Subject: Servo motor for our axis packages, 5,000 a year

Hello,

We supply drive packages to builders of packaging and handling machines, who bolt them into their own equipment. We need a brushless rotary servo motor for short, fast moves, without a brake. It needs 3.05 N m at standstill, 7.91 N m for short peaks, and 1.3 kW at 4750 rpm, with 5000 rpm as its top speed. Rotor inertia should stay below 0.9 kg cm².

Our customers' machines are already drilled to IEC 72-1, number 100: an 80 j6 pilot, four 7 mm holes on a 100 mm circle, and a 16 j6 shaft end 40 mm long with a 5 mm key and an M5 thread. The bolts are tightened from behind the flange. A belt pulls with 390 N at the middle of the shaft end, and thrust reaches 130 N either way. We want 20,000 hours from the bearings.

With the plugs off, the motor may reach 185 mm behind its mounting face and 95 mm from the shaft axis on the connector side. The rest must pass a 100 mm square opening. Mass: 4.2 kg at most. Air is up to 40 °C, and machines are hosed down, so IP66.

Our 230 V drives give 8 A rms continuously and 23 A for peaks. They read 2000 lines with index and commutation signals at 5 V, and a contact that opens when the winding is too hot. Power and feedback have separate M23 x 1 connectors. The fitter must be able to point each forward or rearward on the machine.

We can pay about 260 euros each at 5,000 a year. We understand that you machine, grind, wind, pot and test in house, and that you buy from foundries, forges, press shops, moulders, extruders, sheet-metal shops, sinterers and gear cutters.

Regards,
Purchasing, axis packages

**Design reasoning**

**What the belt and the drive ask for**

The mounting face, pilot and shaft end are fixed, so I measure everything from that face. At 4750 rpm, 1.3 kW needs 2.6 N m. The case that sizes the bearings is the belt: 390 N, 20 mm in front of the face, for 20,000 hours, with 130 N of thrust.

Inertia decides the shape of the rotor. Torque goes with diameter squared times length, inertia with the fourth power of diameter times length. A rotor of 36.9 mm over a 50.8 mm stack, taken as solid steel, has 0.73 kg cm²; lighter magnets and band take off 0.1, and hubs, rings, bearings and shaft ends add 0.2, so it comes to about 0.8. A 42 mm rotor of equal torque would be 39 mm long and have 0.94 before hubs, rings and shaft ends are counted. It would save 12 mm of length that I don't need, so the slim rotor wins.

**Filling the slots**

I take eight poles and twelve slots. At 4750 rpm that is 317 Hz, which calls for thin sheet: 0.35 mm M270-35A, 143 layers. A one-piece stator ring would be simpler to stack, but the slots open only about 1.5 mm at the bore, and a winding needle for 1.1 mm wire needs room in the slot as well. I therefore split the ring into twelve teeth, wind each in the open, and lock them together by a keyhole joint on the yoke. The price is twelve joints to keep round, so the ring is set on a mandrel.

Each tooth carries 36 turns of 1 mm wire, and four coils in series make a phase. With about 0.95 T in the gap, 1.5 x 144 turns x 0.866 x 0.95 T x 0.037 m x 0.0508 m x 0.966 for skew gives 0.32 N m per ampere crest. Stall then takes 6.4 to 6.7 A rms. At 5000 rpm the voltage between two phases peaks near 200 V, against 325 V from the rectified supply.

A turn is about 0.14 m long, so a phase has 0.44 ohm cold and 0.62 hot, and the copper gives off about 80 W at stall. That heat has to reach the housing, so the winding is potted in filled epoxy. Moulded PPS insulators and folded PEN film keep wire from iron, and a PEN strip parts the two phases in each slot. Three bimetal switches, one on each phase, open at 140 °C. PET film would be cheaper, but it is good for only about 130 °C, so a slow overload could age it before the drive stops. PEN of the same thickness is good for 155 °C.

**A rotor that cannot shed its magnets**

Sixteen N45SH arcs sit on two identical sintered cores, between ribs that locate them. The cogging period is 15 degrees. The ribs stand 3.75 degrees off their symmetrical place about the keyway, so turning one core over shifts the rows by 7.5 degrees and needs no second tool. At 5000 rpm a 6.6 g magnet pulls outward with 0.0066 x 0.0165 x 524² = 30 N. Eight of them put about 4 MPa into a 0.4 mm aramid band, which bears over 1000 and leaves a running gap of 0.5 mm. An aluminium ring on each core's hub takes the balancing holes.

**Bearings for the belt**

The bearing centres are 89.5 mm apart, and the belt acts 37 mm in front of the first. The front bearing carries 390 x 126.5 / 89.5 = 551 N, the rear one 161 N. Two nested wave springs at 88 N each preload the pair with about 175 N. With forward thrust added, the front bearing sees 305 N along the shaft, an equivalent load of about 0.87 kN. At 4750 rpm a 6204 rated 13.5 kN would last about 14,000 hours. A 6304 at 16.8 kN gives about 25,000, so I take it. A 6201 behind reaches about 23,000.

The front bearing is fixed both ways: a steel plate clamps its outer ring, and a shaft collar and retaining ring hold its inner one. The rear outer ring slides as the motor warms, and an O-ring keeps it from creeping. The shaft is C45, ground on its seats. At the 16 mm shoulder the belt gives 7.8 N m, or 19 MPa of bending, and peak torque adds 10 MPa of shear. Tripled for the sharp corner, the bending is 58 MPa, where C45 bears some 250 in rotation.

**A housing the price allows**

I could cast body and flange as one pot, or mill the body from bar. The pot needs a long core and a deep bore with one blind end; the bar would weigh 2.1 kg, most of it swarf. At the price asked, a 6063 extrusion is better: the die gives the flat sides, the bolt channels and an inner rib, and only sawing, boring, tapping and painting remain. Bolt centres lie 50 mm from the axis and the corners are rounded to 42.5 mm, so a 10 mm screw head has 2.5 mm of room.

Flange and rear housing are gravity castings in A356, turned where they fit. At 5,000 a year a pressure die for each is hard to repay. The cover is the exception: its 1.5 mm wall wants pressure casting, in A380.

The housing is shrunk on the stator 0.08 mm tight. Aluminium outgrows steel by about 0.0009 mm per degree at this diameter, so the grip is gone near 110 °C. Retaining adhesive, and resin keyed round the extruded rib, carry the torque from there; its peak shears the bond by 0.02 MPa, of several it can bear.

**Getting leads out without threading them**

Both connectors stand on the rear housing, which keeps the extrusion plain. A ring-shaped board behind the coils makes the series links and the star point. Its power socket, and a separate one for the switches, stand in windows of the bearing wall, so the rear housing pushes on over them with no loose lead. The bought M23 elbows arrive with leads and plugs, which pass through 18 mm ports. Earth has its own lug and toothed washer.

The encoder is a bought incremental unit. A flat on the shaft clocks its hub, and slots in its flexible mount let the fitter align commutation.

**Building it and opening it again**

The wound ring goes into the hot housing, gets its separators, switches and board, and is potted. The rotor is pressed into the flange with its front bearing clamped, and this unit enters from the front on a guide. The 32 mm rear bearing passes the stator bore. Rear housing, encoder, connectors and cover follow. Four screws open the cover to the encoder and plugs. The shaft seal comes out from the front.

**Check against the request**

- Stall 3.05 N m within 8 A rms, and 1.3 kW at 4750 rpm: to be tested. I estimate 6.4 to 6.7 A.
- Peak 7.91 N m: to be tested. With the iron partly saturated I estimate 8.2 N m at 29.5 A crest (20.9 A rms), a thin margin. If it falls short, the drive's full 23 A must serve or the stack must grow.
- 5000 rpm: the voltage suffices; to be tested.
- Inertia: about 0.8 kg cm² by estimate, under 0.9; to be tested.
- Bearings: fatigue life met by calculation, 23,000 hours at the weaker one for 20,000 asked. The grease's life near 100 °C isn't shown; it must be worked out with the bearing maker.
- Length: met, 165 mm of 185 with the elbows facing rearward; the cover ends at 151.5.
- Connector side: met, 85.5 mm of 95 from the axis.
- Opening: met, 89.4 mm square with the elbows at either end of their swing. Halfway round, a mouth stands 57.8 mm off the axis.
- Mass: met, 3.7 kg of 4.2.
- Mounting: bolt circle, holes, pilot and shaft end met. The connector deck stands behind two of the bolts, so these need a spanner from the side. The pilot's lower limit is -0.007, as j6 asks. The lathe by itself can hold only -0.009, so every pilot is gauged and the undersize ones are scrapped, which costs some time and castings.
- Feedback, hot-winding contact and connector direction: met in function; each elbow swings 180 degrees. The encoder's temperature rating is still open, and must cover a housing near 101 °C.
- IP66: to be tested.
- Price: not costed; quotes must be added up against the 260 euros before release. The extrusion, the gravity castings, one core for both rows and the bought encoder serve it.

Weak spots remain. At full power in 40 °C air I expect a case near 101 °C and a winding near 116 °C, so the motor needs guarding from touch. A yellow hot-surface warning stands on top of the housing, in front of the label, and the instructions, still to be written, must tell the machine builder to guard the motor; the buyer has yet to agree. The nitrile shaft seal, a service part, is good for about 100 °C, and its lip runs hotter than the case. It must become FKM, on a hardened track of at least 19.87 mm (20 h11) instead of 19.8. Warm, and with both bearings at their narrowest, the springs may fall to about 125 N, just under the thrust; the clamped front bearing takes the rest.

design.py (build123d, millimetres) builds the pieces and their assembly, and ends with product, the parts list, where each made piece names the folder of its shop programs. Its other words: bodies: what moves as one, the first standing still; joins: how the copies of a body hold; joints: a tree, each at 0 in the pose drawn; holds_by: the pair that keeps a setting, or hand, or load; stops: copies that meet at the end of a range; cables: drawn only; order: each copy with the way it comes from, and how far; show: about six seconds of the product at work; stands: false if it is held, hung or bolted down; mounted: what a wall, door or bench holds; in_place: wound, tied or threaded where it sits; carries: the load of its use; yearly: how many are made in a year; spec: the ratings, loads, sizes and flows of such a product; drives: what moves each axis; tools: tool points with their payload; tolerances: datums, sizes and fits that matter, by piece. Part 1 of 2:

FILE: design.py
"""Brushless servo motor, 100 mm flange, 3.05 N m, 5000 rpm, with encoder and two swivelling M23 connectors."""
from functools import cache
from math import atan2, cos, degrees, hypot, pi, radians, sin, sqrt, tan

from build123d import *

# Pieces on the motor's axis have it as their z, pointing to the rear; their -x is the connector side.

# ---- Front flange: IEC 72-1, number 100
FLANGE, FLANGE_T, FLANGE_CORNER, FLANGE_DRAFT = 89.4, 9.9, 6.5, 1
BOLT_CIRCLE, BOLT_HOLE = 100, 7
PILOT_D, PILOT_BAND, PILOT_H, PILOT_LAND = 80, [-0.007, 0.012], 2.8, 4  # 80 j6; the lathe scatters 0.002 further down, so every pilot is gauged
NOTCH_R, NOTCH_FROM, NOTCH_TO = 4.5, 15, 28.7
SEAL_D, SEAL_W, SEAL_SEAT, SEAL_LIP, WEB_BORE = 47, 7, 7.5, 2, 43  # DIN 3760 20 x 47 x 7, wholly behind the shaft's shoulder
FRONT_BEARING, FRONT_BEARING_AT = (20, 52, 15), 9.5  # 6304: bore, outside, width; over 20,000 h at 390 N across, 130 N along and the preload
CLAMP_AT = FRONT_BEARING_AT + FRONT_BEARING[2]
CLAMP_D, CLAMP_BORE, CLAMP_T, CLAMP_GAP = 69, 46, 2.28, 0.2  # the plate bears on the outer ring, which stands proud of its hub by the gap, more than its width scatters
CLAMP_CIRCLE, CLAMP_SCREWS, CLAMP_SINK, CLAMP_THREAD_L, CLAMP_BOSS = 59, 4, 5.9, 8.5, 6.6
FRONT_HUB_D, FRONT_HUB_END, FLANGE_WALL = 59, CLAMP_AT - CLAMP_GAP, 4
STOCK, CAST_R = 1, 1.5  # machining stock and inside corners of the castings

# ---- Stator housing, an extrusion
BODY, BODY_L, BODY_FLAT, BODY_ROUND, CHANNEL_BLEND = 88.6, 98, 54, 85, 4
GROOVE_FROM, GROOVE_TO, GROOVE_DEPTH = 11, 19, 3.3
BORE, BORE_EXTRUDED, SEAT_RAMP, SEAT_RELIEF = 78, 76.8, 2.2, 0.4
SPLINE_R, SPLINE_W, SPLINE_PLAY = 36.9, 3, 0.05  # the extruded rib that clocks the stator and keys its resin
SPIGOT_D, SPIGOT_L, SPIGOT_BORE, SPIGOT_SEAT = 77.96, 5.5, 70, 6.5
CORD, CORD_GROOVE_W, CORD_GROOVE_AT, CORD_SQUEEZED = 1.5, 2, 1.5, 1.2  # O-rings
SCREW_CIRCLE, LUG_T, BODY_SCREW_L, BODY_THREAD_L = 93, 3.5, 12, 10.5
FRONT_SCREWS, REAR_SCREWS = (60, 150, 240, 330), (30, 120, 240, 330)
M3_CLEAR, M35_CLEAR, M4_CLEAR = 3.4, 3.9, 4.5
PITCH = {3: 0.5, 3.5: 0.6, 4: 0.7, 5: 0.8, 6: 1}
TAP_DRILL = {3: 2.5, 3.5: 2.9, 4: 3.3, 5: 4.2}

# ---- Rear housing; outline sizes are those of its rear face
REAR_AT, REAR_L = FLANGE_T + BODY_L, 35.6
REAR_ROUND, REAR_TOP, REAR_FAR, FAR_HALF, DECK_HALF = 41.3, 42.8, 43.8, 16.7, 34.6
TOP_NEAR, TOP_FAR, REAR_DRAFT = -17, 26.8, 1
LAND_HALF, LAND_DEPTH = 13, 1
DECK, DECK_EDGE = BODY / 2, 0.8
PAD_SIZE, PAD_CORNER, PAD_H = (31.8, 68), 1.5, 0.5  # the connectors' seat stands on the deck
PRY_AT, PRY_SIZE, PRY_DEPTH = -41.9, (4.5, 2), 1  # a blade lifts the cover here
REAR_BEARING, REAR_BEARING_AT = (12, 32, 10), -6.4  # 6201
REAR_SEAT_D, REAR_HUB_D, REAR_HUB_END, SPRING_ROOM = 32.02, 40, -7, 2.4
CREEP_RING_AT = REAR_BEARING_AT + REAR_BEARING[2] / 2  # an O-ring keeps the sliding outer ring from turning in the warm seat
SPRING_D, SPRING_BORE, SPRING_T, SPRINGS = 31.6, 24.8, 0.41, 2
WALL_FROM, WALL_TO, WALL_BORE, ROOM_D, MOUTH_D, MOUTH_L = 6, 9, 22, 72, 76.4, 3.6
SOCKET_R, POWER_SOCKET, SWITCH_SOCKET, WINDOW_PLAY = 27.6, 248, 121.5, 0.7  # where the stator's sockets stand in the bearing wall
PORT_AT, PORT_PITCH = 18.6, 38.6
PORT_D, PORT_L, FLOOR_D = 18, 23, 67  # each plug passes its port
EARTH_R, EARTH_ANGLE, BOSS_D, BOSS_END = 29, 310, 9, -3
COVER_SEAL_D, MOUNT_SCREW_L, MOUNT_THREAD_L, EARTH_THREAD_L = 80.2, 4, 4.6, 8.5

# ---- Cover
COVER_AT, COVER_T = REAR_AT + REAR_L, 1.5
MOAT_R, MOAT_DEPTH, DOME_R, DOME_H, DOME_EDGE, COVER_SPIGOT_D = 36.6, 3, 32.7, 8, 5, 76
COVER_SCREWS = [(-34, 29), (-34, -29), (23.1, 38.6), (23.1, -38.6)]
COVER_SCREW_L, COVER_THREAD_L = 8, 7.5

# ---- Stator: twelve teeth, each with its own coil
TEETH, SHEET, CORE_PLATE, LAYERS, STACK_AT = 12, 0.35, 0.0025, 143, 37  # the core plate is the insulating coat on each face
SHEET_PITCH = SHEET + 2 * CORE_PLATE
STACK = SHEET_PITCH * LAYERS  # pressed to this height within half a sheet
STATOR_D, STATOR_BORE, YOKE, TOOTH_W = 78.08, 37.9, 34.85, 6
SHOE_W, SHOE_SLOPE, SHOE_ROOT = 8.4, 25, 20
JOINT_R, JOINT_RIB, JOINT_OUT, JOINT_PLAY = 37.55, 0.7, 0.45, 0.03  # the rib's centre stands off the joint, so that its groove is undercut
PEGS, PEG_PLAY, PEG_L = ((36.5, 2), (20.5, 1.5)), 0.06, 2.5  # radius and size of the holes in yoke and tooth head
PEG_SLOT = 0.4  # the tooth head's hole is this much longer than wide: the yoke's peg places the insulator, the other only clocks it
LINER_T, LINER_BEND, LINER_LIP, LINER_REACH, LINER_OVER = 0.25, 0.25, 1.6, 8.9, 2.5  # it laps each insulator by LINER_OVER
SEPARATOR_FROM, SEPARATOR_W, SEPARATOR_OVER, SEPARATOR_EAR, SEPARATOR_LEAD_IN = 20, 15.5, 5.5, 2.5, 1
WIRE, ENAMEL = 1, 0.047  # IEC 60317-13 grade 2 at its largest, 1.094 overall
WIRE_R = WIRE / 2 + ENAMEL
WIRE_PITCH, FIRST_ROW, FIRST_LAYER, TURN_R = 1.125, 34.05, 3.8, 1.6
WINDING = [(0, 12), (11, 0), (1, 7), (3, 0)]  # first and last row of each layer: 36 turns
TAIL, TAIL_JOG, TAIL_NOTCH = 12.2, 1.4, 1.7  # the start steps out into the cheek, away from the later layers
SADDLE_H, SADDLE_R, SADDLE_WINDOW = LINER_OVER + TURN_R - WIRE_R, TURN_R - WIRE_R, 3
INNER_CHEEK_H, CHEEK_W, CHEEK_T, CHEEK_H = 5.9, 15.4, 1.4, 10
FOOT_R, FOOT_T, FOOT_LEAD_IN = 38.2, 1.2, 20
GATE_FLAT, GATE_W = 37.7, 1.2  # the gate lies on a flat of the foot's rim, so that a vestige of 0.5 stays clear of the housing
FIRST_COIL = 225
POTTING_BORE, FRONT_POTTING_L = 38.1, 9.2
BOARD_D, BOARD_BORE, BOARD_T, TAIL_HOLE, PIN_HOLE = 76.4, 41.6, 1.6, 1.3, 1.6
SWITCH_SIZE, SLEEVE_T, SWITCH_R, SWITCH_TEETH, SIGNAL_LEAD = (12, 5.2, 2.4), 0.5, 22.4, (10, 2, 6), 0.9  # one on each phase
POWER_PLUG, SWITCH_PLUG, PLUG_GRIP = (9, 14, 5), (9, 6, 4), 7  # deep in the socket, wide, thick; what stands out
SOCKET_H, SOCKET_WALL, SOCKET_PILOT, PLUG_PLAY = 16.5, 1.1, (3.6, 1.9), 0.05
PHASE_PIN_D, PHASE_PITCH, PHASE_PIN_OUT, PHASE_PIN_IN, SWITCH_PITCH = 1.3, 5, 0.8, 6, 2

# ---- Rotor and shaft
SHAFT_D, SHAFT_BAND, SHAFT_L, SHAFT_TAP, SHAFT_TAP_L = 16, [-0.003, 0.008], 40, 5, 12.5  # IEC 72-1: 16 j6 x 40
KEY_W, KEY_L, KEYWAY_W, KEYWAY_DEPTH, KEY_CUTTER_D = 5, 25, 4.97, 3, 25  # DIN 6885 B 5 x 5 x 25 in a keyway 5 P9
TRACK_D = 19.8  # the seal's track: 0.2 under the bearing's seat, so that the bearing passes it untouched
FRONT_SEAT_D, COLLAR_D, CORE_SEAT_D, NECK_D, REAR_JOURNAL_D = 20.01, 27, 17.98, 16.5, 12.01
SHAFT_RING_T, SHAFT_GROOVE_D, SHAFT_GROOVE_W = 1.2, 19, 1.3  # DIN 471 20
CORE_KEY_W, CORE_KEY_L, CORE_KEYWAY_DEPTH, CORE_KEYWAY_TO = 4, 40, 2.5, 10.8  # DIN 6885 A 4 x 4 x 40
STUB_D, STUB_AT, STUB_END, NUT_THREAD, SHAFT_END = 7.98, 118.5, 138.5, 6, 148.5
STUB_FLAT, STUB_FLAT_L = 3.3, 10  # it clocks the encoder's disc to key and magnets
NUT_FLATS, NUT_FLANGE, NUT_H = 10, 14.2, 6  # DIN 6923 M6
RELIEF_D, RELIEF_W, CENTRES = 4.6, 2, (6.7, 2.5)  # behind the nut's thread; 60 degree centres for grinding
POLES, CORE_D, CORE_BORE, CORE_L = 8, 30, 18.02, 25.6  # two cores, back to back
CORE_HUB_D, CORE_HUB_L, CORE_EDGE, RIB_W, RIB_H = 26.09, 4.5, 0.4, 1.2, 0.8  # a rib stands between each two magnets
MAGNET_T, MAGNET_L, MAGNET_ARC, GLUE, BAND_T = 3, 25.4, 40, 0.05, 0.4  # north and south outward in turn
MAGNET_SKEW = 7.5  # between the two rows: half a cogging period
BALANCE_D, BALANCE_BORE, BALANCE_T, BALANCE_EDGE = 35, 26, 4, 0.4  # the rings stay tight at 140 C
CORE_MID = STACK_AT + STACK / 2

# ---- Encoder, a bought unit
ENCODER_D, ENCODER_H, ENCODER_GAP, HUB_D, HUB_BORE, HUB_L = 36.8, 22.1, 2.6, 14, 8, 22.5
MOUNT_T, MOUNT_R, MOUNT_ANGLES, MOUNT_SWING = 0.3, 28, (0, 180), 6
GIMBAL_R, GIMBAL_W, GIMBAL_TAB, MOUNT_FOOT_W = 21.4, 2, 5, 12
ENCODER_PLUG, ENCODER_GRIP, PLUG_ANGLE, PLUG_AT = (5, 14, 4), 2, 150, 9.7
LATCH_W, LATCH_T, LATCH_ROOT, BARB_AT, BARB_L, BARB_H = 3, 0.5, 0.6, 4, 1, 0.35  # the plugs' latches

# ---- Connectors, bought units: z is the swivel, the mouth points to -x
BASE, BASE_HOLES, BASE_T, BASE_H, BASE_SCREW_L, BASE_THREAD_L = 28, 22.6, 4.5, 11.5, 10, 6.3
ELBOW_R, ELBOW_AXIS, ELBOW_TOP, NECK_R, PASSAGE_R, SWIVEL = 13.4, 29.1, 36.8, 10.5, 8.4, 180
BACK_HALF, BACK_CORNER, FLUTES = 10.9, 2.8, (29, 40, 51, 63)
HOOD_R, HOOD_FROM, HOOD_SEAM, HOOD_TO, HOOD_TOP, HOOD_SCREW_AT = 13, -22, 2, 13.9, 41.2, 10.5
HOOD_EDGE, ARROW_AT, ARROW_L, ARROW_W, SIDE_FLAT_AT, SIDE_FLAT_L = 0.9, -19.7, 3.1, 3.4, -10, 7
BARREL_D, BARREL_BORE, BARREL_L, BARREL_IN = 23, 19, 16.5, 5  # M23 x 1
INSERT_AT, INSERT_L, PIN_OUT, PIN_BACK = -30, 14, 7, 2
POWER_PINS = {"A": (5, 0), "B": (5, 72), "C": (5, 144), "D": (5, 216)}  # radius, angle
SPARE_PINS = [(0, 0), (6.6, 264), (6.6, 288), (6.6, 312), (3.4, 288)]
SIGNAL_PINS = [(6.2, 30 * k) for k in range(12)] + [(2.8, 18 + 72 * k) for k in range(5)]
TIE_BORE, TIE_T, TIE_W, TIE_AT, GATHERED = 5.5, 1, 2.5, -6, 0.35  # the leads, bundled in each port
LABEL_SIZE, LABEL_CORNER, LABEL_AT, LABEL_T = (38, 19), 2.5, 83, 0.1
WARNING_H, WARNING_CORNER, WARNING_AT = 19, 1.5, 50  # the hot-surface warning, a triangle

LOW = (Align.CENTER, Align.CENTER, Align.MIN)
HIGH = (Align.CENTER, Align.CENTER, Align.MAX)


def polar(r, angle):
    return r * cos(radians(angle)), r * sin(radians(angle))


def lean(height, angle):
    return height * tan(radians(angle))


def outline(corners, plane=Plane.XY):
    """A closed sketch through corners (u, v) or (u, v, radius)."""
    with BuildSketch() as sketch:
        with BuildLine():
            Polyline(*[c[:2] for c in corners], close=True)
        make_face()
        for u, v, radius in (c for c in corners if len(c) == 3):
            fillet(sketch.vertices().sort_by_distance((u, v, 0))[0], radius)
    face = sketch.face()
    return plane * (face if face.normal_at().Z > 0 else -face)


def half_section(*corners):
    """Corners (r, z) or (r, z, radius), to be revolved about z."""
    return outline(corners, Plane.XZ)


def round_corners(sketch, outside, inside, nearest=None):
    """Rounds the sketch's convex and concave corners; those farthest toward -x may have a radius of their own."""
    near = sketch.vertices().group_by(Axis.X)[0] if nearest else []
    face = sketch.face()
    convex = lambda v: sum(face.is_inside(Vector(v) + Vector(*polar(0.2, 45 * k + 10))) for k in range(8)) < 4
    for corner, radius in [(Vector(v), nearest if v in near else outside if convex(v) else inside) for v in sketch.vertices()]:
        fillet(sketch.vertices().sort_by_distance(corner)[0], radius)


def drilled_depth(d, depth):
    """How far the tap drill's point goes for a thread of that depth."""
    return depth + 1.5 * PITCH[d] + 0.2 + lean(TAP_DRILL[d] / 2, 20)


@cache
def tapped(d, depth):
    """A tapped hole that runs to -z, with the tap drill's end beyond it."""
    core, point = TAP_DRILL[d] / 2, drilled_depth(d, depth)
    with BuildPart() as hole:
        revolve(half_section((0, 0), (d / 2, 0), (d / 2, -depth), (core, -depth), (core, lean(core, 20) - point), (0, -point)), Axis.Z)
    return hole.part


def spigot_groove(start, way):
    """Half section of the O-ring groove on a spigot that leaves z = start along way."""
    near, far, floor = start + way * CORD_GROOVE_AT, start + way * (CORD_GROOVE_AT + CORD_GROOVE_W), BORE / 2 - CORD_SQUEEZED
    return half_section((floor, near), (BORE / 2, near), (BORE / 2, far), (floor, far))


# ================================================================ housings
def notch_outline():
    """The open pocket of a front screw, on the flange's +x edge."""
    x, y = polar(SCREW_CIRCLE / 2, 30)
    with BuildSketch() as sketch:
        with Locations((x, -y)):
            Circle(NOTCH_R)
        for edge_y, way in ((NOTCH_FROM, 1), (NOTCH_TO, -1)):
            reach = hypot(FLANGE / 2 - x, y - edge_y)
            heading = degrees(atan2(y - edge_y, FLANGE / 2 - x))
            turn = degrees(atan2(sqrt(reach**2 - NOTCH_R**2), NOTCH_R))
            touch = Vector(x, -y) + Vector(*polar(NOTCH_R, heading + way * turn))
            beyond = touch + (Vector(FLANGE / 2, -edge_y) - touch) * 1.1
            add(outline([(x, -y), (touch.X, touch.Y), (beyond.X, beyond.Y), (FLANGE / 2 + 1, -y)]))
    return sketch.sketch


@cache
def flange_casting():
    """The front flange as it leaves the die, which parts on the mounting face."""
    front, back, tip, hub = -PILOT_H - STOCK, FLANGE_T + STOCK, FLANGE_T + SPIGOT_L + STOCK, FRONT_HUB_END + STOCK
    pilot, spigot, seal, seat = PILOT_D / 2 + STOCK, SPIGOT_D / 2 + STOCK, SEAL_D / 2 - STOCK, FRONT_BEARING[1] / 2 - STOCK
    boss, land, room = SEAL_D / 2 + 3.5, PILOT_D / 2 - PILOT_LAND, SPIGOT_BORE / 2
    with BuildPart() as casting:
        with BuildSketch(Plane.XY.offset(-STOCK)):
            RectangleRounded(FLANGE, FLANGE, FLANGE_CORNER)
        extrude(amount=back + STOCK, taper=FLANGE_DRAFT)
        Cylinder(room + 2, 4 * FLANGE_T, mode=Mode.SUBTRACT)
        revolve(half_section(
            (seal, front), (boss, front), (boss + 0.3, 0, CAST_R), (land - 0.3, 0, CAST_R), (land, front), (pilot, front),
            (pilot + 0.15, -STOCK), (pilot + 0.15, back), (spigot + 0.2, back), (spigot, tip), (room + 0.3, tip),
            (room - 0.3, FLANGE_WALL, 2), (FRONT_HUB_D / 2 + 0.7, FLANGE_WALL, 2), (FRONT_HUB_D / 2, hub), (seat, hub),
            (seat - 0.6, FRONT_BEARING_AT + STOCK, CAST_R), (WEB_BORE / 2 - STOCK, FRONT_BEARING_AT + STOCK),
            (WEB_BORE / 2 - STOCK - 0.2, SEAL_SEAT - STOCK), (seal - 0.3, SEAL_SEAT - STOCK, CAST_R)), Axis.Z)
        with BuildSketch(Plane.XY.offset(hub)):  # bosses of the clamp screws
            with PolarLocations(CLAMP_CIRCLE / 2, CLAMP_SCREWS):
                Circle(CLAMP_BOSS / 2)
        extrude(amount=FLANGE_WALL - 1 - hub, taper=-1.5)
        with BuildSketch(Plane.XY.offset(FLANGE_WALL - 1)):  # a rib ties each to the spigot
            with PolarLocations((CLAMP_CIRCLE / 2 + room) / 2 + 0.5, CLAMP_SCREWS):
                Rectangle(room - CLAMP_CIRCLE / 2 + 2, CLAMP_BOSS)
        extrude(amount=FLANGE_T + SPIGOT_L - FLANGE_WALL, taper=2)
        with BuildSketch(Plane.XY.offset(FLANGE_T - LUG_T)):
            with PolarLocations(0, len(FRONT_SCREWS)):
                add(notch_outline())
        extrude(amount=-FLANGE_T, taper=-3, mode=Mode.SUBTRACT)
    return casting.part


def flange_front_cut():
    """Turned from the shaft side: mounting face, pilot and seal seat."""
    pilot, seal = PILOT_D / 2, SEAL_D / 2
    return half_section((0, -6), (65, -6), (65, 0), (pilot, 0), (pilot, -PILOT_H + 0.5), (pilot - 0.5, -PILOT_H), (seal + 0.5, -PILOT_H),
                        (seal, -PILOT_H + 0.9), (seal, SEAL_SEAT), (0, SEAL_SEAT))


def flange_rear_cut():
    """Turned from the motor side: joint face, spigot, the hub's end and the bearing seat."""
    spigot, tip, seat, bosses = SPIGOT_D / 2, FLANGE_T + SPIGOT_L, FRONT_BEARING[1] / 2, SPIGOT_BORE / 2 - 1
    return half_section((0, 0), (WEB_BORE / 2, 0), (WEB_BORE / 2, FRONT_BEARING_AT), (seat, FRONT_BEARING_AT), (seat, FRONT_HUB_END - 0.5), (seat + 0.5, FRONT_HUB_END),
                        (bosses, FRONT_HUB_END), (bosses, tip), (spigot - 0.5, tip), (spigot, tip - 0.5), (spigot, FLANGE_T), (65, FLANGE_T), (65, 28), (0, 28))


def make_front_flange():
    with BuildPart() as flange:
        add(flange_casting())
        for cut in (flange_front_cut(), flange_rear_cut(), spigot_groove(FLANGE_T, 1)):
            revolve(cut, Axis.Z, mode=Mode.SUBTRACT)
        with PolarLocations(BOLT_CIRCLE / 2, 4, 45):
            Hole(BOLT_HOLE / 2)
        with Locations(*[polar(SCREW_CIRCLE / 2, a) for a in FRONT_SCREWS]):
            Hole(M4_CLEAR / 2)
        with Locations((0, 0, FRONT_HUB_END)):
            with PolarLocations(CLAMP_CIRCLE / 2, CLAMP_SCREWS):
                add(tapped(3, CLAMP_THREAD_L), mode=Mode.SUBTRACT)
    return flange.part


def make_clamp_plate():
    """It presses the front bearing's outer ring on its shoulder, so that the ring neither floats nor creeps."""
    with BuildPart() as plate:
        Cylinder(CLAMP_D / 2, CLAMP_T, align=LOW)
        Hole(CLAMP_BORE / 2)
        with Locations((0, 0, CLAMP_T)):
            with PolarLocations(CLAMP_CIRCLE / 2, CLAMP_SCREWS):
                CounterSinkHole(M3_CLEAR / 2, CLAMP_SINK / 2, counter_sink_angle=90)
    return plate.part


def body_profile():
    """The extrusion's outside: flat sides, a channel for each mounting bolt, two grooves above and below."""
    with BuildSketch() as sketch:
        Rectangle(BODY, BODY_FLAT)
        Rectangle(BODY_FLAT, BODY)
        Circle(BODY_ROUND / 2)
        with GridLocations(GROOVE_FROM + GROOVE_TO, BODY, 2, 2):
            Rectangle(GROOVE_TO - GROOVE_FROM, 2 * GROOVE_DEPTH, mode=Mode.SUBTRACT)
        fillet([v for v in sketch.vertices() if abs(hypot(v.X, v.Y) - BODY_ROUND / 2) < 0.01], CHANNEL_BLEND)
        fillet([v for v in sketch.vertices() if abs(abs(v.Y) - BODY / 2 + GROOVE_DEPTH) < 0.01], 1.5)
        fillet([v for v in sketch.vertices() if max(abs(v.X), abs(v.Y)) > BODY / 2 - 0.01], 0.8)
    return sketch.sketch


def extruded_bore():
    """The extrusion's hollow, with its one rib."""
    with BuildSketch() as sketch:
        Circle(BORE_EXTRUDED / 2)
        with Locations((SPLINE_R, 0)):
            RectangleRounded(SPLINE_W, SPLINE_W, 0.4, align=(Align.MIN, Align.CENTER), mode=Mode.SUBTRACT)
    return sketch.sketch


def housing_bore():
    """Corners (r, z) between the lead-ins: the flange's seat, a way clear of the land that stops the stator, a relief, the stator's seat."""
    bore, clear, shoulder = BORE / 2, SPLINE_R - 0.3, STACK_AT - FLANGE_T
    return [(bore, SPIGOT_SEAT), (bore - 0.2, SPIGOT_SEAT), (clear, SPIGOT_SEAT + SEAT_RAMP), (clear, shoulder), (bore + SEAT_RELIEF, shoulder), (bore + SEAT_RELIEF, shoulder + 1), (bore, shoulder + 2)]


def make_stator_housing():
    bore = BORE / 2
    with BuildPart() as housing:
        extrude(body_profile(), BODY_L)
        extrude(extruded_bore(), BODY_L, mode=Mode.SUBTRACT)
        revolve(half_section((0, 0), (bore + 0.5, 0), (bore, 0.9), *housing_bore(), (bore, BODY_L - 0.9), (bore + 0.5, BODY_L), (0, BODY_L)), Axis.Z, mode=Mode.SUBTRACT)
        with Locations(*[Pos(*polar(SCREW_CIRCLE / 2, a)) * Rot(X=180) for a in FRONT_SCREWS],
                       *[Pos(*polar(SCREW_CIRCLE / 2, a), BODY_L) for a in REAR_SCREWS]):
            add(tapped(4, BODY_THREAD_L), mode=Mode.SUBTRACT)
    return housing.part


def rear_profile(z, near=DECK - PAD_H, edge=DECK_EDGE):
    """The rear housing's outline at z: a drum with the connector deck and three blocks, all widening to the front."""
    part = (REAR_L - z) / REAR_L
    grow = lean(REAR_L - z, REAR_DRAFT)
    top, far, drum = (a + (b - a) * part for a, b in ((REAR_TOP, BODY / 2), (REAR_FAR, BODY / 2 + 0.1), (REAR_ROUND, BODY_ROUND / 2)))
    with BuildSketch() as sketch:
        Circle(drum)
        Rectangle(near, 2 * (DECK_HALF + grow), align=(Align.MAX, Align.CENTER))
        Rectangle(far, 2 * (FAR_HALF + grow), align=(Align.MIN, Align.CENTER))
        with Locations(((TOP_NEAR + TOP_FAR) / 2, 0)):
            Rectangle(TOP_FAR - TOP_NEAR + 2 * grow, 2 * top)
        round_corners(sketch, 1.8, 1.5, nearest=edge)
    return Plane.XY.offset(z) * sketch.face()


def screw_lug():
    """The lug of a rear screw, on the end of one of the extrusion's ribs."""
    return outline([(BODY_ROUND / 2 - 9, FAR_HALF - 2), (BODY / 2 - 0.2, FAR_HALF - 2), (BODY / 2 - 0.2, BODY_FLAT / 2, 1), (BODY_ROUND / 2 - 11, BODY_FLAT / 2)])


def land_recess(side):
    """The sunk land on the top (side 1) or bottom (-1); it fades out toward the cover."""
    floor = BODY / 2 - LAND_DEPTH
    return loft([outline([(-half, side * low), (half, side * low), (half + 3, side * (low + 3)), (half + 3, side * 70), (-half - 3, side * 70), (-half - 3, side * (low + 3))],
                         Plane.XY.offset(z)) for z, half, low in ((-STOCK, LAND_HALF + 0.5, floor - 0.3), (REAR_L - 4, LAND_HALF, floor + 0.1))], ruled=True, mode=Mode.PRIVATE)


def deck_plane(side):
    """Where a connector stands, in the rear housing: side 1 is the feedback's, -1 the power's."""
    return Plane((-DECK, side * PORT_PITCH / 2, PORT_AT), x_dir=(0, 0, 1), z_dir=(-1, 0, 0))


@cache
def port_core():
    """The way for a connector's leads, from the deck into the encoder's room."""
    with BuildPart() as core:
        with Locations((0, 0, STOCK)):
            Cone(PORT_D / 2 - 0.8, PORT_D / 2, PORT_L + STOCK, align=HIGH)
    return core.part


def socket_size(plug_size):
    """Wide and thick, over the walls."""
    return [size + 2 * SOCKET_WALL for size in plug_size[1:]]


def socket_places():
    """On the motor's section: the power socket lies across the radius, the switches' along it; x is the width."""
    return [(Rot(Z=POWER_SOCKET) * Pos(SOCKET_R) * Rot(Z=90), POWER_PLUG), (Rot(Z=SWITCH_SOCKET) * Pos(SOCKET_R), SWITCH_PLUG)]


def rear_room():
    """Half section of the encoder's room as cast."""
    floor, rim = WALL_TO + STOCK, REAR_L + STOCK
    return half_section((0, floor), (ROOM_D / 2 - lean(rim - floor, 2), floor, 1.5), (ROOM_D / 2, rim), (0, rim))


@cache
def rear_casting():
    """The rear housing as it leaves the die, which parts on the joint face; a slide cores the two ports."""
    spigot, room, tip, seat, hub = SPIGOT_D / 2 + STOCK, SPIGOT_BORE / 2, -SPIGOT_L - STOCK, REAR_SEAT_D / 2 - STOCK, REAR_HUB_END - STOCK
    recesses = [land_recess(1), land_recess(-1)]
    with BuildPart() as casting:
        loft([rear_profile(-STOCK), rear_profile(REAR_L + STOCK)], ruled=True)
        add(recesses, mode=Mode.SUBTRACT)
        with BuildSketch(Plane((PAD_H - DECK, 0, PORT_AT), x_dir=(0, 0, 1), z_dir=(-1, 0, 0))):
            RectangleRounded(*PAD_SIZE, PAD_CORNER)
        extrude(amount=PAD_H + STOCK, taper=3)
        with BuildSketch(Plane.XY.offset(-STOCK)) as lugs:
            add(screw_lug())
            add(screw_lug(), rotation=90)
            mirror(lugs.sketch, Plane.XZ)
        extrude(amount=LUG_T + STOCK, taper=2.5)
        revolve(half_section((0, -STOCK), (spigot + 0.2, -STOCK), (spigot, tip), (0, tip)), Axis.Z)
        revolve(half_section((0, tip), (room + 0.3, tip), (room - 0.3, WALL_FROM, 2), (0, WALL_FROM)), Axis.Z, mode=Mode.SUBTRACT)
        revolve(half_section((0, hub), (REAR_HUB_D / 2, hub), (REAR_HUB_D / 2 + 0.6, WALL_FROM, 1.5), (REAR_HUB_D / 2 + 3, WALL_FROM), (REAR_HUB_D / 2 + 3, WALL_TO), (0, WALL_TO)), Axis.Z)
        with BuildSketch(Plane.XY.offset(BOSS_END)):  # bosses of the encoder's and the earth screw, each tied to the wall
            for angle, r in (*[(a, MOUNT_R) for a in MOUNT_ANGLES], (EARTH_ANGLE, EARTH_R)):
                with Locations(polar((r + room + 1.5) / 2, angle)):
                    SlotCenterToCenter(room + 1.5 - r, BOSS_D, rotation=angle)
            Circle(room + 1.5, mode=Mode.INTERSECT)
        extrude(amount=WALL_FROM + 0.5 - BOSS_END, taper=-3)
        revolve(half_section((0, hub), (seat, hub), (seat - 0.5, WALL_FROM - STOCK, CAST_R), (WALL_BORE / 2 + 0.3, WALL_FROM - STOCK),
                             (WALL_BORE / 2, WALL_TO + STOCK), (0, WALL_TO + STOCK)), Axis.Z, mode=Mode.SUBTRACT)
        revolve(rear_room(), Axis.Z, mode=Mode.SUBTRACT)
        with BuildSketch(Plane.XY.offset(WALL_TO + STOCK)):  # the sockets' windows widen toward the stator and lead them in
            for place, size in socket_places():
                with Locations(place):
                    RectangleRounded(*[side + 2 * WINDOW_PLAY for side in socket_size(size)], CAST_R)
        extrude(amount=WALL_FROM - WALL_TO - STOCK - 2, taper=-4, mode=Mode.SUBTRACT)
        with Locations(deck_plane(1), deck_plane(-1)):
            add(port_core(), mode=Mode.SUBTRACT)
    return casting.part


def rear_front_cut():
    """Turned from the motor side: joint face, spigot and bearing seat with its O-ring's groove."""
    spigot, seat = SPIGOT_D / 2, REAR_SEAT_D / 2
    near, far, floor = CREEP_RING_AT - CORD_GROOVE_W / 2, CREEP_RING_AT + CORD_GROOVE_W / 2, REAR_BEARING[1] / 2 + CORD_SQUEEZED
    return half_section((0, -10), (65, -10), (65, 0), (spigot, 0), (spigot, 0.5 - SPIGOT_L), (spigot - 0.5, -SPIGOT_L), (30, -SPIGOT_L), (30, REAR_HUB_END),
                        (seat + 0.5, REAR_HUB_END), (seat, REAR_HUB_END + 0.5), (seat, near), (floor, near), (floor, far), (seat, far), (seat, WALL_FROM), (0, WALL_FROM))


def rear_back_cut():
    """Turned from the cover side: the encoder's floor, the cover's seat and its O-ring's."""
    mouth, floor, seal = MOUTH_D / 2, FLOOR_D / 2, REAR_L - CORD_SQUEEZED
    return half_section((0, WALL_TO), (floor, WALL_TO), (floor, REAR_L - MOUTH_L), (mouth, REAR_L - MOUTH_L), (mouth, seal), (COVER_SEAL_D / 2, seal),
                        (COVER_SEAL_D / 2, REAR_L), (65, REAR_L), (65, REAR_L + 2), (0, REAR_L + 2))


def make_rear_housing():
    with BuildPart() as housing:
        add(rear_casting())
        for cut in (rear_front_cut(), rear_back_cut(), spigot_groove(0, -1)):
            revolve(cut, Axis.Z, mode=Mode.SUBTRACT)
        split(bisect_by=Plane.YZ.offset(-DECK), keep=Keep.TOP)  # the pad is milled flat for the connectors' seals
        with BuildSketch(Plane.XY.offset(REAR_L)):
            with Locations((PRY_AT, 0)):
                SlotOverall(*PRY_SIZE, rotation=90)
        extrude(amount=-PRY_DEPTH, mode=Mode.SUBTRACT)
        with Locations(*[(*polar(SCREW_CIRCLE / 2, a), LUG_T / 2) for a in REAR_SCREWS]):
            Hole(M4_CLEAR / 2, LUG_T)
        with Locations(*[(x, y, REAR_L) for x, y in COVER_SCREWS]):
            add(tapped(3.5, COVER_THREAD_L), mode=Mode.SUBTRACT)
        with Locations(*[(*polar(MOUNT_R, a), WALL_TO) for a in MOUNT_ANGLES]):
            add(tapped(3, MOUNT_THREAD_L), mode=Mode.SUBTRACT)
        with Locations((*polar(EARTH_R, EARTH_ANGLE), WALL_TO)):
            add(tapped(4, EARTH_THREAD_L), mode=Mode.SUBTRACT)
        with Locations(deck_plane(1), deck_plane(-1)):
            with GridLocations(BASE_HOLES, BASE_HOLES, 2, 2):
                add(tapped(3, BASE_THREAD_L), mode=Mode.SUBTRACT)
    return housing.part


def cover_sections():
    """Corners (r, z) of the dome and its sunk ring: the outside from the axis outward, and the inside."""
    floor, wall, spigot = COVER_T - MOAT_DEPTH, COVER_T + 0.1, COVER_SPIGOT_D / 2
    outside = [(0, DOME_H), (DOME_R - 1.4, DOME_H, DOME_EDGE), (DOME_R, floor, 1), (MOAT_R - 0.4, floor, 1), (MOAT_R, COVER_T, 0.4), (spigot + 1, COVER_T)]
    inside = [(0, DOME_H - wall), (DOME_R - 2.8, DOME_H - wall, DOME_EDGE - wall), (DOME_R - 1.4, floor - wall, 2), (spigot - 0.3, floor - wall, 1.5), (spigot, 0, 0.5), (spigot + 1, 0)]
    return outside, inside


def make_cover():
    outside, inside = cover_sections()
    with BuildPart() as cover:
        extrude(Plane.XY.offset(-REAR_L) * rear_profile(REAR_L, near=REAR_ROUND + 0.1, edge=0.6), COVER_T, taper=3)
        Cylinder(COVER_SPIGOT_D / 2 + 0.8, 4 * COVER_T, mode=Mode.SUBTRACT)
        revolve(half_section(*outside, *inside[::-1]), Axis.Z)
        with Locations(*COVER_SCREWS):
            Cone(M35_CLEAR / 2 + 0.15, M35_CLEAR / 2, COVER_T, align=LOW, mode=Mode.SUBTRACT)
    return cover.part


def make_label():
    with BuildPart() as label:
        with BuildSketch():
            RectangleRounded(*LABEL_SIZE, LABEL_CORNER)
        extrude(amount=LABEL_T)
    return label.part


def make_warning_label():
    """The hot-surface sign, ISO 7010 W017."""
    half, low = WARNING_H / sqrt(3), -WARNING_H / 2
    with BuildPart() as warning:
        extrude(outline([(-half, low, WARNING_CORNER), (half, low, WARNING_CORNER), (0, -low, WARNING_CORNER)]), LABEL_T)
    return warning.part


# ================================================================ stator: a segment lies on +y, its tooth toward the axis
HALF_PITCH = 180 / TEETH


@cache
def tooth_profile():
    """One T-shaped segment, with a keyhole rib on one edge of the yoke and its groove in the other."""
    half, shoe, edge = TOOTH_W / 2, SHOE_W / 2, lean(1, HALF_PITCH)
    side = [(shoe, STATOR_BORE / 2 - 2), (shoe, SHOE_ROOT - lean(shoe - half, SHOE_SLOPE)), (half, SHOE_ROOT, 0.3), (half, YOKE, 0.3), (YOKE * edge, YOKE), (STATOR_D * edge, STATOR_D)]
    with BuildSketch() as sketch:
        add(outline(side + [(-c[0], *c[1:]) for c in side[::-1]]))
        Circle(STATOR_D / 2, mode=Mode.INTERSECT)
        Circle(STATOR_BORE / 2, mode=Mode.SUBTRACT)
        with Locations(Rot(Z=HALF_PITCH) * Pos(-JOINT_OUT, JOINT_R)):
            Circle(JOINT_RIB - JOINT_PLAY)
        with Locations(Rot(Z=-HALF_PITCH) * Pos(-JOINT_OUT, JOINT_R)):
            Circle(JOINT_RIB, mode=Mode.SUBTRACT)
        (hole_at, hole_d), (slot_at, slot_w) = PEGS
        with Locations((0, hole_at)):
            Circle(hole_d / 2, mode=Mode.SUBTRACT)
        with Locations((0, slot_at)):
            SlotCenterToCenter(PEG_SLOT, slot_w, rotation=90, mode=Mode.SUBTRACT)
    return sketch.sketch


def make_lamination():
    with BuildPart() as lamination:
        extrude(tooth_profile(), SHEET)
    return lamination.part


def make_slot_liner():
    """Film folded over the back of the shoe, the flank and the yoke; the same piece, end for end, lines the other flank."""
    x, t = TOOTH_W / 2, LINER_T
    lip = Vector(x, SHOE_ROOT) + Vector(*polar(LINER_LIP, -SHOE_SLOPE))
    inner_lip = lip + Vector(*polar(t, 90 - SHOE_SLOPE))
    with BuildPart() as liner:
        extrude(outline([(x, SHOE_ROOT, LINER_BEND + t), (lip.X, lip.Y), (inner_lip.X, inner_lip.Y), (x + t, SHOE_ROOT + lean(t, 45 - SHOE_SLOPE / 2), LINER_BEND),
                         (x + t, YOKE - t, LINER_BEND), (LINER_REACH, YOKE - t), (LINER_REACH, YOKE), (x, YOKE, LINER_BEND + t)]), STACK + 2 * LINER_OVER)
    return liner.part


def separator_corners():
    """The blank, from its front end, whose corners are cut to lead it into the slot."""
    wide, ear, lead = SEPARATOR_W, SEPARATOR_W + SEPARATOR_EAR, SEPARATOR_LEAD_IN
    seat, end = STACK + SEPARATOR_OVER, STACK + 2 * SEPARATOR_OVER
    return [(0, lead), (lead, 0), (wide - lead, 0), (wide, lead), (wide, seat), (ear, seat), (ear, end), (0, end)]


def make_phase_separator():
    """The strip of film between the two coils of a slot, which belong to different phases. It slides in from the rear until its ear lies on the yoke."""
    with BuildPart() as separator:
        extrude(outline(separator_corners()), LINER_T)
    return separator.part


def inner_cheek():
    """It has the outline of the shoe."""
    half, shoe = TOOTH_W / 2, SHOE_W / 2 - 0.2
    side = [(shoe, STATOR_BORE / 2 - 2), (shoe, SHOE_ROOT - lean(shoe - half, SHOE_SLOPE)), (half, SHOE_ROOT)]
    with BuildSketch() as sketch:
        add(outline(side + [(-x, y) for x, y in side[::-1]]))
        Circle(POTTING_BORE / 2, mode=Mode.SUBTRACT)
    return sketch.sketch


def insulator_foot():
    """It lies on the yoke; the housing's rib goes between two neighbouring feet."""
    side = [(lean(y, HALF_PITCH) - (SPLINE_W / 2 + SPLINE_PLAY) / cos(radians(HALF_PITCH)), y) for y in (YOKE + 0.2, FOOT_R)]
    with BuildSketch() as sketch:
        add(outline(side + [(-x, y) for x, y in side[::-1]]))
        Circle(FOOT_R, mode=Mode.INTERSECT)
    return sketch.sketch


def make_insulator():
    """The saddle on a tooth's end that the wire is wound over. It is flush with the iron, so that the liners lap it, and stands on two pegs."""
    half, window = TOOTH_W / 2, (PEGS[1][0] + 1.3, YOKE - 0.8)
    with BuildPart() as insulator:
        extrude(outline([(-half, 0), (half, 0), (half, SADDLE_H, SADDLE_R), (-half, SADDLE_H, SADDLE_R)], Plane.XZ.offset(-YOKE - 0.3)), YOKE - SHOE_ROOT + 0.6)
        with BuildSketch():
            with Locations((0, sum(window) / 2)):
                RectangleRounded(SADDLE_WINDOW, window[1] - window[0], 0.6)
        extrude(amount=SADDLE_H, taper=-1, mode=Mode.SUBTRACT)
        extrude(inner_cheek(), INNER_CHEEK_H, taper=0.6)
        with BuildSketch():
            with Locations((0, YOKE + CHEEK_T / 2)):
                RectangleRounded(CHEEK_W, CHEEK_T, 0.3)
        extrude(amount=CHEEK_H, taper=0.6)
        with BuildSketch(Plane.XY.offset(LINER_OVER - 0.1)):  # the notch of the coil's start
            with Locations((FIRST_LAYER, YOKE + CHEEK_T / 2 + 0.5)):
                Rectangle(TAIL_NOTCH, CHEEK_T + 1)
        extrude(amount=CHEEK_H, taper=-1, mode=Mode.SUBTRACT)
        extrude(insulator_foot(), FOOT_T, taper=FOOT_LEAD_IN)
        with BuildSketch():  # the gate's flat
            with Locations((0, GATE_FLAT)):
                Rectangle(CHEEK_W, FOOT_T, align=(Align.CENTER, Align.MIN))
        extrude(amount=FOOT_T, taper=-3, mode=Mode.SUBTRACT)
        for r, size in PEGS:
            with Locations((0, r)):
                Cone((size - PEG_PLAY) / 2 - 0.1, (size - PEG_PLAY) / 2, PEG_L, align=HIGH)
    return insulator.part


def coil_tails():
    """(x, y) of the coil's start and of its end."""
    return (FIRST_LAYER, FIRST_ROW + TAIL_JOG), (-FIRST_LAYER - (len(WINDING) - 1) * WIRE_PITCH, FIRST_ROW - WINDING[-1][1] * WIRE_PITCH)


def coil_corners():
    """The wire's way as (corner, bend radius). It runs straight until it is past the liners, square across the front, and to its next row at the rear."""
    turns = [(layer * WIRE_PITCH, FIRST_ROW - row * WIRE_PITCH) for layer, (first, last) in enumerate(WINDING)
             for row in (range(first, last + 1) if last > first else range(first, last - 1, -1))]
    (start, end), level, jog = coil_tails(), LINER_OVER + TURN_R, STACK + LINER_OVER + lean(TURN_R, 22.5)
    corners = [((*start, STACK + TAIL), 0), ((*start, jog + TAIL_JOG), TURN_R), ((FIRST_LAYER, FIRST_ROW, jog), TURN_R)]
    for k, (out, y) in enumerate(turns):
        corners += [((side * (FIRST_LAYER + out), y, -level - out), TURN_R + out) for side in (1, -1)]
        for next_out, next_y in turns[k + 1:k + 2]:
            over_rows, past_start = abs(next_y - y) > 2 * WIRE_PITCH, next_y == FIRST_ROW  # there the wire rises straight before it turns
            corners += [((-FIRST_LAYER - out, y, STACK + level + next_out), TURN_R if over_rows else TURN_R + out),
                        ((FIRST_LAYER + next_out, next_y, STACK + level + next_out), TURN_R if past_start else TURN_R + next_out)]
    return [(Vector(corner), radius) for corner, radius in [*corners, ((*end, STACK + TAIL), 0)]]


def coil_runs():
    """The straights between the bends, as (from, to)."""
    corners = coil_corners()
    headings = [(b - a).normalized() for (a, _), (b, _) in zip(corners, corners[1:])]
    taken = [0, *(lean(radius, before.get_angle(after) / 2) for (_, radius), before, after in zip(corners[1:], headings, headings[1:])), 0]
    return [(corners[k][0] + heading * taken[k], corners[k + 1][0] - heading * taken[k + 1]) for k, heading in enumerate(headings)]


def make_coil():
    runs = coil_runs()
    with BuildPart() as coil:
        with BuildLine() as path:
            add([Edge.make_line(*run) for run in runs])
            add([Edge.make_tangent_arc(b, b - a, c) for (a, b), (c, _) in zip(runs, runs[1:])])
        with BuildSketch(Plane.XY.offset(STACK + TAIL)):
            with Locations(coil_tails()[0]):
                Circle(WIRE_R)
        sweep(path=path.wire())
    return coil.part


@cache
def coil_end_room():
    """What one insulator and the ends of its coil, liners and separator take up in the potting."""
    steps = [(STATOR_BORE / 2 - 2, 1), (FIRST_ROW - (WINDING[2][1] + 0.7) * WIRE_PITCH, 3)]
    with BuildPart() as room:
        for near, layer in steps:
            out = layer * WIRE_PITCH + WIRE_R + 0.13
            half, top = FIRST_LAYER + out, LINER_OVER + TURN_R + out
            extrude(outline([(-half, 0), (half, 0), (half, top, 2), (-half, top, 2)], Plane.XZ.offset(-YOKE)), YOKE - near)
        for wide, near, far, high in ((CHEEK_W, YOKE, YOKE + CHEEK_T, CHEEK_H), (2 * LINER_REACH + 0.2, YOKE - 2, YOKE + 0.1, LINER_OVER + 0.1)):
            with Locations((0, (near + far) / 2)):
                Box(wide, far - near, high, align=LOW)
        extrude(insulator_foot(), FOOT_T)
        with Locations(Rot(Z=HALF_PITCH) * Pos(0, SEPARATOR_FROM + SEPARATOR_W / 2)):
            Box(LINER_T, SEPARATOR_W, SEPARATOR_OVER, align=LOW)
    return room.part


def make_front_potting():
    with BuildPart() as potting:
        extrude(Rot(Z=FIRST_COIL + 90) * extruded_bore(), FRONT_POTTING_L)
        Hole(POTTING_BORE / 2)
        with PolarLocations(0, TEETH):
            add(coil_end_room(), mode=Mode.SUBTRACT)
    return potting.part


def on_stator(place):
    """A place on the motor's section, as the first tooth sees it."""
    return Rot(Z=90 - FIRST_COIL) * place


def phase_pins():
    return [on_stator(socket_places()[0][0]) * Pos((k - 1) * PHASE_PITCH) for k in range(3)]


def make_rear_potting():
    wide, deep, high = (size + 2 * SLEEVE_T for size in SWITCH_SIZE)
    leads = INNER_CHEEK_H + high / 2 + SIGNAL_LEAD
    with BuildPart() as potting:
        Cylinder(BORE / 2, CHEEK_H, align=LOW)
        Hole(POTTING_BORE / 2)
        with PolarLocations(0, TEETH):
            add(coil_end_room(), mode=Mode.SUBTRACT)
            with Locations(coil_tails()[1]):
                Cylinder(WIRE_R + 0.15, TAIL, align=LOW, mode=Mode.SUBTRACT)
        with PolarLocations(SEPARATOR_FROM + SEPARATOR_W, TEETH, 90 + HALF_PITCH):  # the separators' ears
            Box(2 * SEPARATOR_EAR, LINER_T, SEPARATOR_OVER, align=LOW, mode=Mode.SUBTRACT)
        with Locations(*[Rot(Z=k * 360 / TEETH) * Pos(0, SWITCH_R - 1, INNER_CHEEK_H - 0.2) for k in SWITCH_TEETH]):
            Box(wide, deep + 2, high + 0.2, align=LOW, mode=Mode.SUBTRACT)
        revolve(half_section((SWITCH_R - 0.5, INNER_CHEEK_H - 0.3), (SWITCH_R + 2.5, INNER_CHEEK_H - 0.3), (SWITCH_R + 2.5, leads), (SWITCH_R - 0.5, leads)), Axis.Z, mode=Mode.SUBTRACT)
        with Locations(on_stator(socket_places()[1][0]) * Pos(-1.5, 0, CHEEK_H)):
            Box(9, 9, CHEEK_H - INNER_CHEEK_H + 0.1, align=HIGH, mode=Mode.SUBTRACT)
        with Locations(*[pin * Pos(Z=CHEEK_H) for pin in phase_pins()]):
            Cylinder(PIN_HOLE / 2, PHASE_PIN_OUT + 0.1, align=HIGH, mode=Mode.SUBTRACT)
    return potting.part


def board_pads():
    """(x, y) of each coil's start and end, and of the power socket's three pins."""
    turned = lambda k, at: tuple(Vector(*at).rotate(Axis.Z, k * 360 / TEETH))[:2]
    return [[turned(k, tail) for tail in coil_tails()] for k in range(TEETH)], [tuple(pin.position)[:2] for pin in phase_pins()]


def board_slot():
    """It takes the pilot of the switches' socket, whose circuit has no copper on the board."""
    return on_stator(socket_places()[1][0]), [size + 0.1 for size in SOCKET_PILOT]


def make_connection_board():
    (coils, pins), (place, slot) = board_pads(), board_slot()
    with BuildPart() as board:
        with BuildSketch():
            Circle(BOARD_D / 2)
            Circle(BOARD_BORE / 2, mode=Mode.SUBTRACT)
            with Locations(*[pad for pair in coils for pad in pair]):
                Circle(TAIL_HOLE / 2, mode=Mode.SUBTRACT)
            with Locations(*pins):
                Circle(PIN_HOLE / 2, mode=Mode.SUBTRACT)
            with Locations(place):
                SlotOverall(*slot, mode=Mode.SUBTRACT)
        extrude(amount=BOARD_T)
    return board.part


def switch_body(over):
    with BuildPart() as body:
        Box(*[size + 2 * over for size in SWITCH_SIZE])
        fillet(body.edges().filter_by(Axis.X), 0.8 + over)
    return body.part


def make_thermal_switch():
    return switch_body(0)


def make_switch_sleeve():
    """It closes round the switch and its two leads."""
    outside, switch = switch_body(SLEEVE_T), switch_body(0)
    with BuildPart() as sleeve:
        add(outside)
        add(switch, mode=Mode.SUBTRACT)
        Cylinder(SIGNAL_LEAD / 2 + 0.05, 2 * SWITCH_SIZE[0], rotation=(0, 90, 0), mode=Mode.SUBTRACT)
    return sleeve.part


# ================================================================ plugs and sockets: a plug leaves along +x, its latch faces +z
def keyed_section(wide, thick):
    """Two cut corners let the plug in one way only."""
    y, z, key = wide / 2, thick / 2, 0.8
    return outline([(-y, -z), (y, -z), (y, z - key), (y - key, z), (key - y, z), (-y, z - key)], Plane.YZ)


@cache
def plug_room(deep, wide, thick):
    """The socket's hollow, with its lead-in and the pocket of the latch's barb."""
    with BuildPart() as room:
        extrude(keyed_section(wide + 2 * PLUG_PLAY, thick + 2 * PLUG_PLAY), deep + 1)
        with BuildSketch(Plane.YZ.offset(deep)):
            Rectangle(wide + 0.8, thick + 0.8)
        extrude(amount=-0.4, taper=45)
        with Locations((BARB_AT - BARB_L / 2, 0, thick / 2)):
            Box(BARB_L + 0.2, LATCH_W + 0.4, BARB_H + 0.2, align=LOW)
    return room.part

def make_plug(size, grip, pins=()):
    """Its latch is an arm in the top face, pressed down at the outer end to let go."""
    length, top = size[0] + grip, size[2] / 2
    with BuildPart() as plug:
        extrude(keyed_section(*size[1:]), length)
        with Locations((LATCH_ROOT, 0, top)):
            Box(length, LATCH_W + 1, LATCH_T + 0.8, align=(Align.MIN, Align.CENTER, Align.MAX), mode=Mode.SUBTRACT)
        extrude(outline([(0, top - LATCH_T), (length, top - LATCH_T), (length, top), (BARB_AT, top), (BARB_AT, top + BARB_H), (BARB_AT - BARB_L, top), (0, top)], Plane.XZ),
                LATCH_W / 2, both=True)
        for y in pins:
            with Locations(Pos(0, y) * Rot(Y=90)):
                Cylinder(PHASE_PIN_D / 2 + 0.02, PHASE_PIN_IN + 1, align=LOW, mode=Mode.SUBTRACT)
    return plug.part


def plug_seat(size):
    """Where the plug sits in an upright socket."""
    return Plane((0, 0, SOCKET_H - size[0]), x_dir=(0, 0, 1), z_dir=(0, 1, 0)).location


def socket_body(size):
    room = plug_room(*size)
    with BuildPart() as socket:
        Box(*socket_size(size), SOCKET_H, align=LOW)
        fillet(socket.edges().filter_by(Axis.Z), 0.6)
        chamfer(socket.edges().group_by(Axis.Z)[-1], 0.4)
        with Locations(plug_seat(size)):
            add(room, mode=Mode.SUBTRACT)
    return socket.part


def make_power_socket():
    body = socket_body(POWER_PLUG)
    with BuildPart() as socket:
        add(body)
        with GridLocations(PHASE_PITCH, 0, 3, 1):
            Cylinder(PHASE_PIN_D / 2, SOCKET_H - POWER_PLUG[0], align=LOW, mode=Mode.SUBTRACT)
    return socket.part


def make_phase_pin():
    with BuildPart() as pin:
        with Locations((0, 0, -BOARD_T - PHASE_PIN_OUT)):
            Cylinder(PHASE_PIN_D / 2, PHASE_PIN_OUT + BOARD_T + SOCKET_H - POWER_PLUG[0] + PHASE_PIN_IN, align=LOW)
        chamfer(pin.edges().filter_by(GeomType.CIRCLE), 0.3)
    return pin.part


def make_switch_socket():
    """The switches' two leads are crimped into it, and enter through its pilot."""
    body = socket_body(SWITCH_PLUG)
    with BuildPart() as socket:
        add(body)
        with BuildSketch():
            SlotOverall(*SOCKET_PILOT)
        extrude(amount=0.4 - BOARD_T)
    return socket.part


# ================================================================ rotor
def shaft_steps():
    """(diameter, where it ends, chamfer at its free end), from the output end to the encoder's nut."""
    rear_bearing = REAR_AT + REAR_BEARING_AT
    return [(SHAFT_D, 0, 0.8), (TRACK_D, FRONT_BEARING_AT, 0.5), (FRONT_SEAT_D, CLAMP_AT, 0.1), (COLLAR_D, CORE_MID - CORE_L - CORE_HUB_L, 0.3),
            (CORE_SEAT_D, CORE_MID + CORE_L + CORE_HUB_L + 1, 0.3), (NECK_D, rear_bearing, 0.3), (REAR_JOURNAL_D, STUB_AT, 0.4),
            (STUB_D, STUB_END, 0.4), (NUT_THREAD, SHAFT_END, 0.7)]


def shaft_contour():
    """Corners (r, z) of the shaft from end to end; each step is chamfered on the side from which parts slide on."""
    corners, start, rising = [], -SHAFT_L, True
    for d, end, edge in shaft_steps():
        corners += [(d / 2 - edge, start), (d / 2, start + edge)] if rising else [(d / 2, start)]
        rising = rising and d != COLLAR_D
        corners += [(d / 2, end)] if rising else [(d / 2, end - edge), (d / 2 - edge, end)]
        start = end
    return corners


def make_shaft():
    floor, run_out = SHAFT_D / 2 - KEYWAY_DEPTH, KEY_L - SHAFT_L
    with BuildPart() as shaft:
        revolve(half_section((0, -SHAFT_L), *shaft_contour(), (0, SHAFT_END)), Axis.Z)
        for d, start, end in ((SHAFT_GROOVE_D, FRONT_BEARING_AT - SHAFT_GROOVE_W, FRONT_BEARING_AT), (RELIEF_D, STUB_END, STUB_END + RELIEF_W)):
            revolve(half_section((d / 2, start), (d / 2 + 1, start), (d / 2 + 1, end), (d / 2, end)), Axis.Z, mode=Mode.SUBTRACT)
        with BuildSketch(Plane.XZ):  # keyway, open at the tip and running out in the cutter's curve
            with Locations((floor + KEY_CUTTER_D / 2, run_out)):
                Circle(KEY_CUTTER_D / 2)
                Rectangle(KEY_CUTTER_D, SHAFT_L, align=(Align.CENTER, Align.MAX))
        extrude(amount=KEYWAY_W / 2, both=True, mode=Mode.SUBTRACT)
        with BuildSketch(Plane.XZ.offset(CORE_KEYWAY_DEPTH - CORE_SEAT_D / 2)):  # the cores' keyway, one pole pair round from the output's
            with Locations((0, CORE_MID)):
                SlotOverall(CORE_KEY_L + 0.2, CORE_KEY_W, rotation=90)
        extrude(amount=-CORE_KEY_W, mode=Mode.SUBTRACT)
        with Locations((0, STUB_FLAT, STUB_END - STUB_FLAT_L)):
            Box(STUB_D, STUB_D, STUB_FLAT_L, align=(Align.CENTER, Align.MIN, Align.MIN), mode=Mode.SUBTRACT)
        with Locations(Pos(Z=-SHAFT_L) * Rot(X=180)):
            add(tapped(SHAFT_TAP, SHAFT_TAP_L), mode=Mode.SUBTRACT)
        for z, d, inward in ((-SHAFT_L, CENTRES[0], 1), (SHAFT_END, CENTRES[1], -1)):
            revolve(half_section((0, z), (d / 2, z), (0, z + inward * lean(d / 2, 60))), Axis.Z, mode=Mode.SUBTRACT)
    return shaft.part


def sleeve(bore, d, length, edge):
    """A plain ring from z = 0, with its edges broken."""
    with BuildPart() as ring:
        Cylinder(d / 2, length, align=LOW)
        Hole(bore / 2)
        if edge:
            chamfer(ring.edges().filter_by(GeomType.CIRCLE), edge)
    return ring.part


def core_outline():
    """The ribs stand half the skew round from the keyway, so that the core which is turned over gives the other half."""
    with BuildSketch() as sketch:
        Circle(CORE_D / 2)
        with PolarLocations(CORE_D / 2, POLES, 180 / POLES + MAGNET_SKEW / 2):
            RectangleRounded(2 * RIB_H, RIB_W, 0.3)
    return sketch.sketch


def core_hole(bore):
    with BuildSketch() as sketch:
        Circle(bore / 2)
        Rectangle(CORE_KEY_W + 0.04, CORE_KEYWAY_TO, align=(Align.CENTER, Align.MIN))
    return sketch.sketch


def make_rotor_core():
    """It carries one row of magnets and, on its hub, a balance ring; z = 0 is the face between the rows."""
    bore, hub, end = CORE_BORE / 2, CORE_HUB_D / 2, CORE_L + CORE_HUB_L
    with BuildPart() as core:
        extrude(core_outline(), CORE_L)
        revolve(half_section((0, CORE_L), (hub, CORE_L), (hub, end - CORE_EDGE), (hub - CORE_EDGE, end), (0, end)), Axis.Z)
        extrude(core_hole(CORE_BORE), end, mode=Mode.SUBTRACT)
        for z, inward in ((0, CORE_EDGE), (end, -CORE_EDGE)):
            revolve(half_section((0, z), (bore + CORE_EDGE, z), (bore, z + inward), (0, z + inward)), Axis.Z, mode=Mode.SUBTRACT)
    return core.part


def make_core_key():
    with BuildPart() as key:
        with BuildSketch(Plane.XZ):
            SlotOverall(CORE_KEY_L, CORE_KEY_W - 0.02, rotation=90)
        extrude(amount=-CORE_KEY_W)
    return key.part


def make_balance_ring():
    return sleeve(BALANCE_BORE, BALANCE_D, BALANCE_T, BALANCE_EDGE)


def make_magnet():
    """It is 0.2 shorter than its core, so that the balance ring stops on steel."""
    inner, near = CORE_D / 2 + GLUE, (CORE_L - MAGNET_L) / 2
    with BuildPart() as magnet:
        revolve(half_section((inner, near), (inner + MAGNET_T, near), (inner + MAGNET_T, near + MAGNET_L), (inner, near + MAGNET_L)), Axis.Z, MAGNET_ARC)
    return magnet.part


def make_rotor_band():
    over = CORE_D + 2 * (GLUE + MAGNET_T)
    return sleeve(over, over + 2 * BAND_T, 2 * MAGNET_L, 0)


def make_key():
    with BuildPart() as key:
        Box(KEY_W, KEY_W, KEY_L, align=(Align.MIN, Align.CENTER, Align.MIN))
        chamfer(key.edges().filter_by(Axis.Z), 0.3)
    return key.part


# ================================================================ standard parts
def make_bearing_inner(bore, d, width):
    r, mid = (bore + 0.32 * (d - bore)) / 2, width / 2
    with BuildPart() as ring:
        revolve(half_section((bore / 2 + 0.3, 0), (r, 0), (r, mid - 2), (r - 0.8, mid - 1), (r - 0.8, mid + 1), (r, mid + 2), (r, width), (bore / 2 + 0.3, width),
                             (bore / 2, width - 0.3), (bore / 2, 0.3)), Axis.Z)
    return ring.part


def make_bearing_outer(bore, d, width):
    """The outer ring, with the balls and seals as a recessed band that runs in the inner ring's race."""
    r, race, mid = (bore + 0.32 * (d - bore)) / 2 + 0.04, (d - 0.28 * (d - bore)) / 2, width / 2
    with BuildPart() as ring:
        revolve(half_section((r, 0.4), (race, 0.4), (race, 0), (d / 2 - 0.5, 0), (d / 2, 0.5), (d / 2, width - 0.5), (d / 2 - 0.5, width), (race, width),
                             (race, width - 0.4), (r, width - 0.4), (r, mid + 2), (r - 0.8, mid + 1), (r - 0.8, mid - 1), (r, mid - 2)), Axis.Z)
    return ring.part


def make_shaft_ring():
    """DIN 471: an eccentric open ring with two lugs for the pliers."""
    seat = SHAFT_GROOVE_D / 2
    with BuildPart() as ring:
        with BuildSketch():
            with Locations((-0.5, 0)):
                Circle(seat + 2.1)
            with Locations((seat + 1.8, 2.7), (seat + 1.8, -2.7)):
                Circle(2)
                Circle(1, mode=Mode.SUBTRACT)
            Circle(seat, mode=Mode.SUBTRACT)
            Rectangle(2 * seat, 1.2, align=(Align.MIN, Align.CENTER), mode=Mode.SUBTRACT)
        extrude(amount=SHAFT_RING_T)
    return ring.part
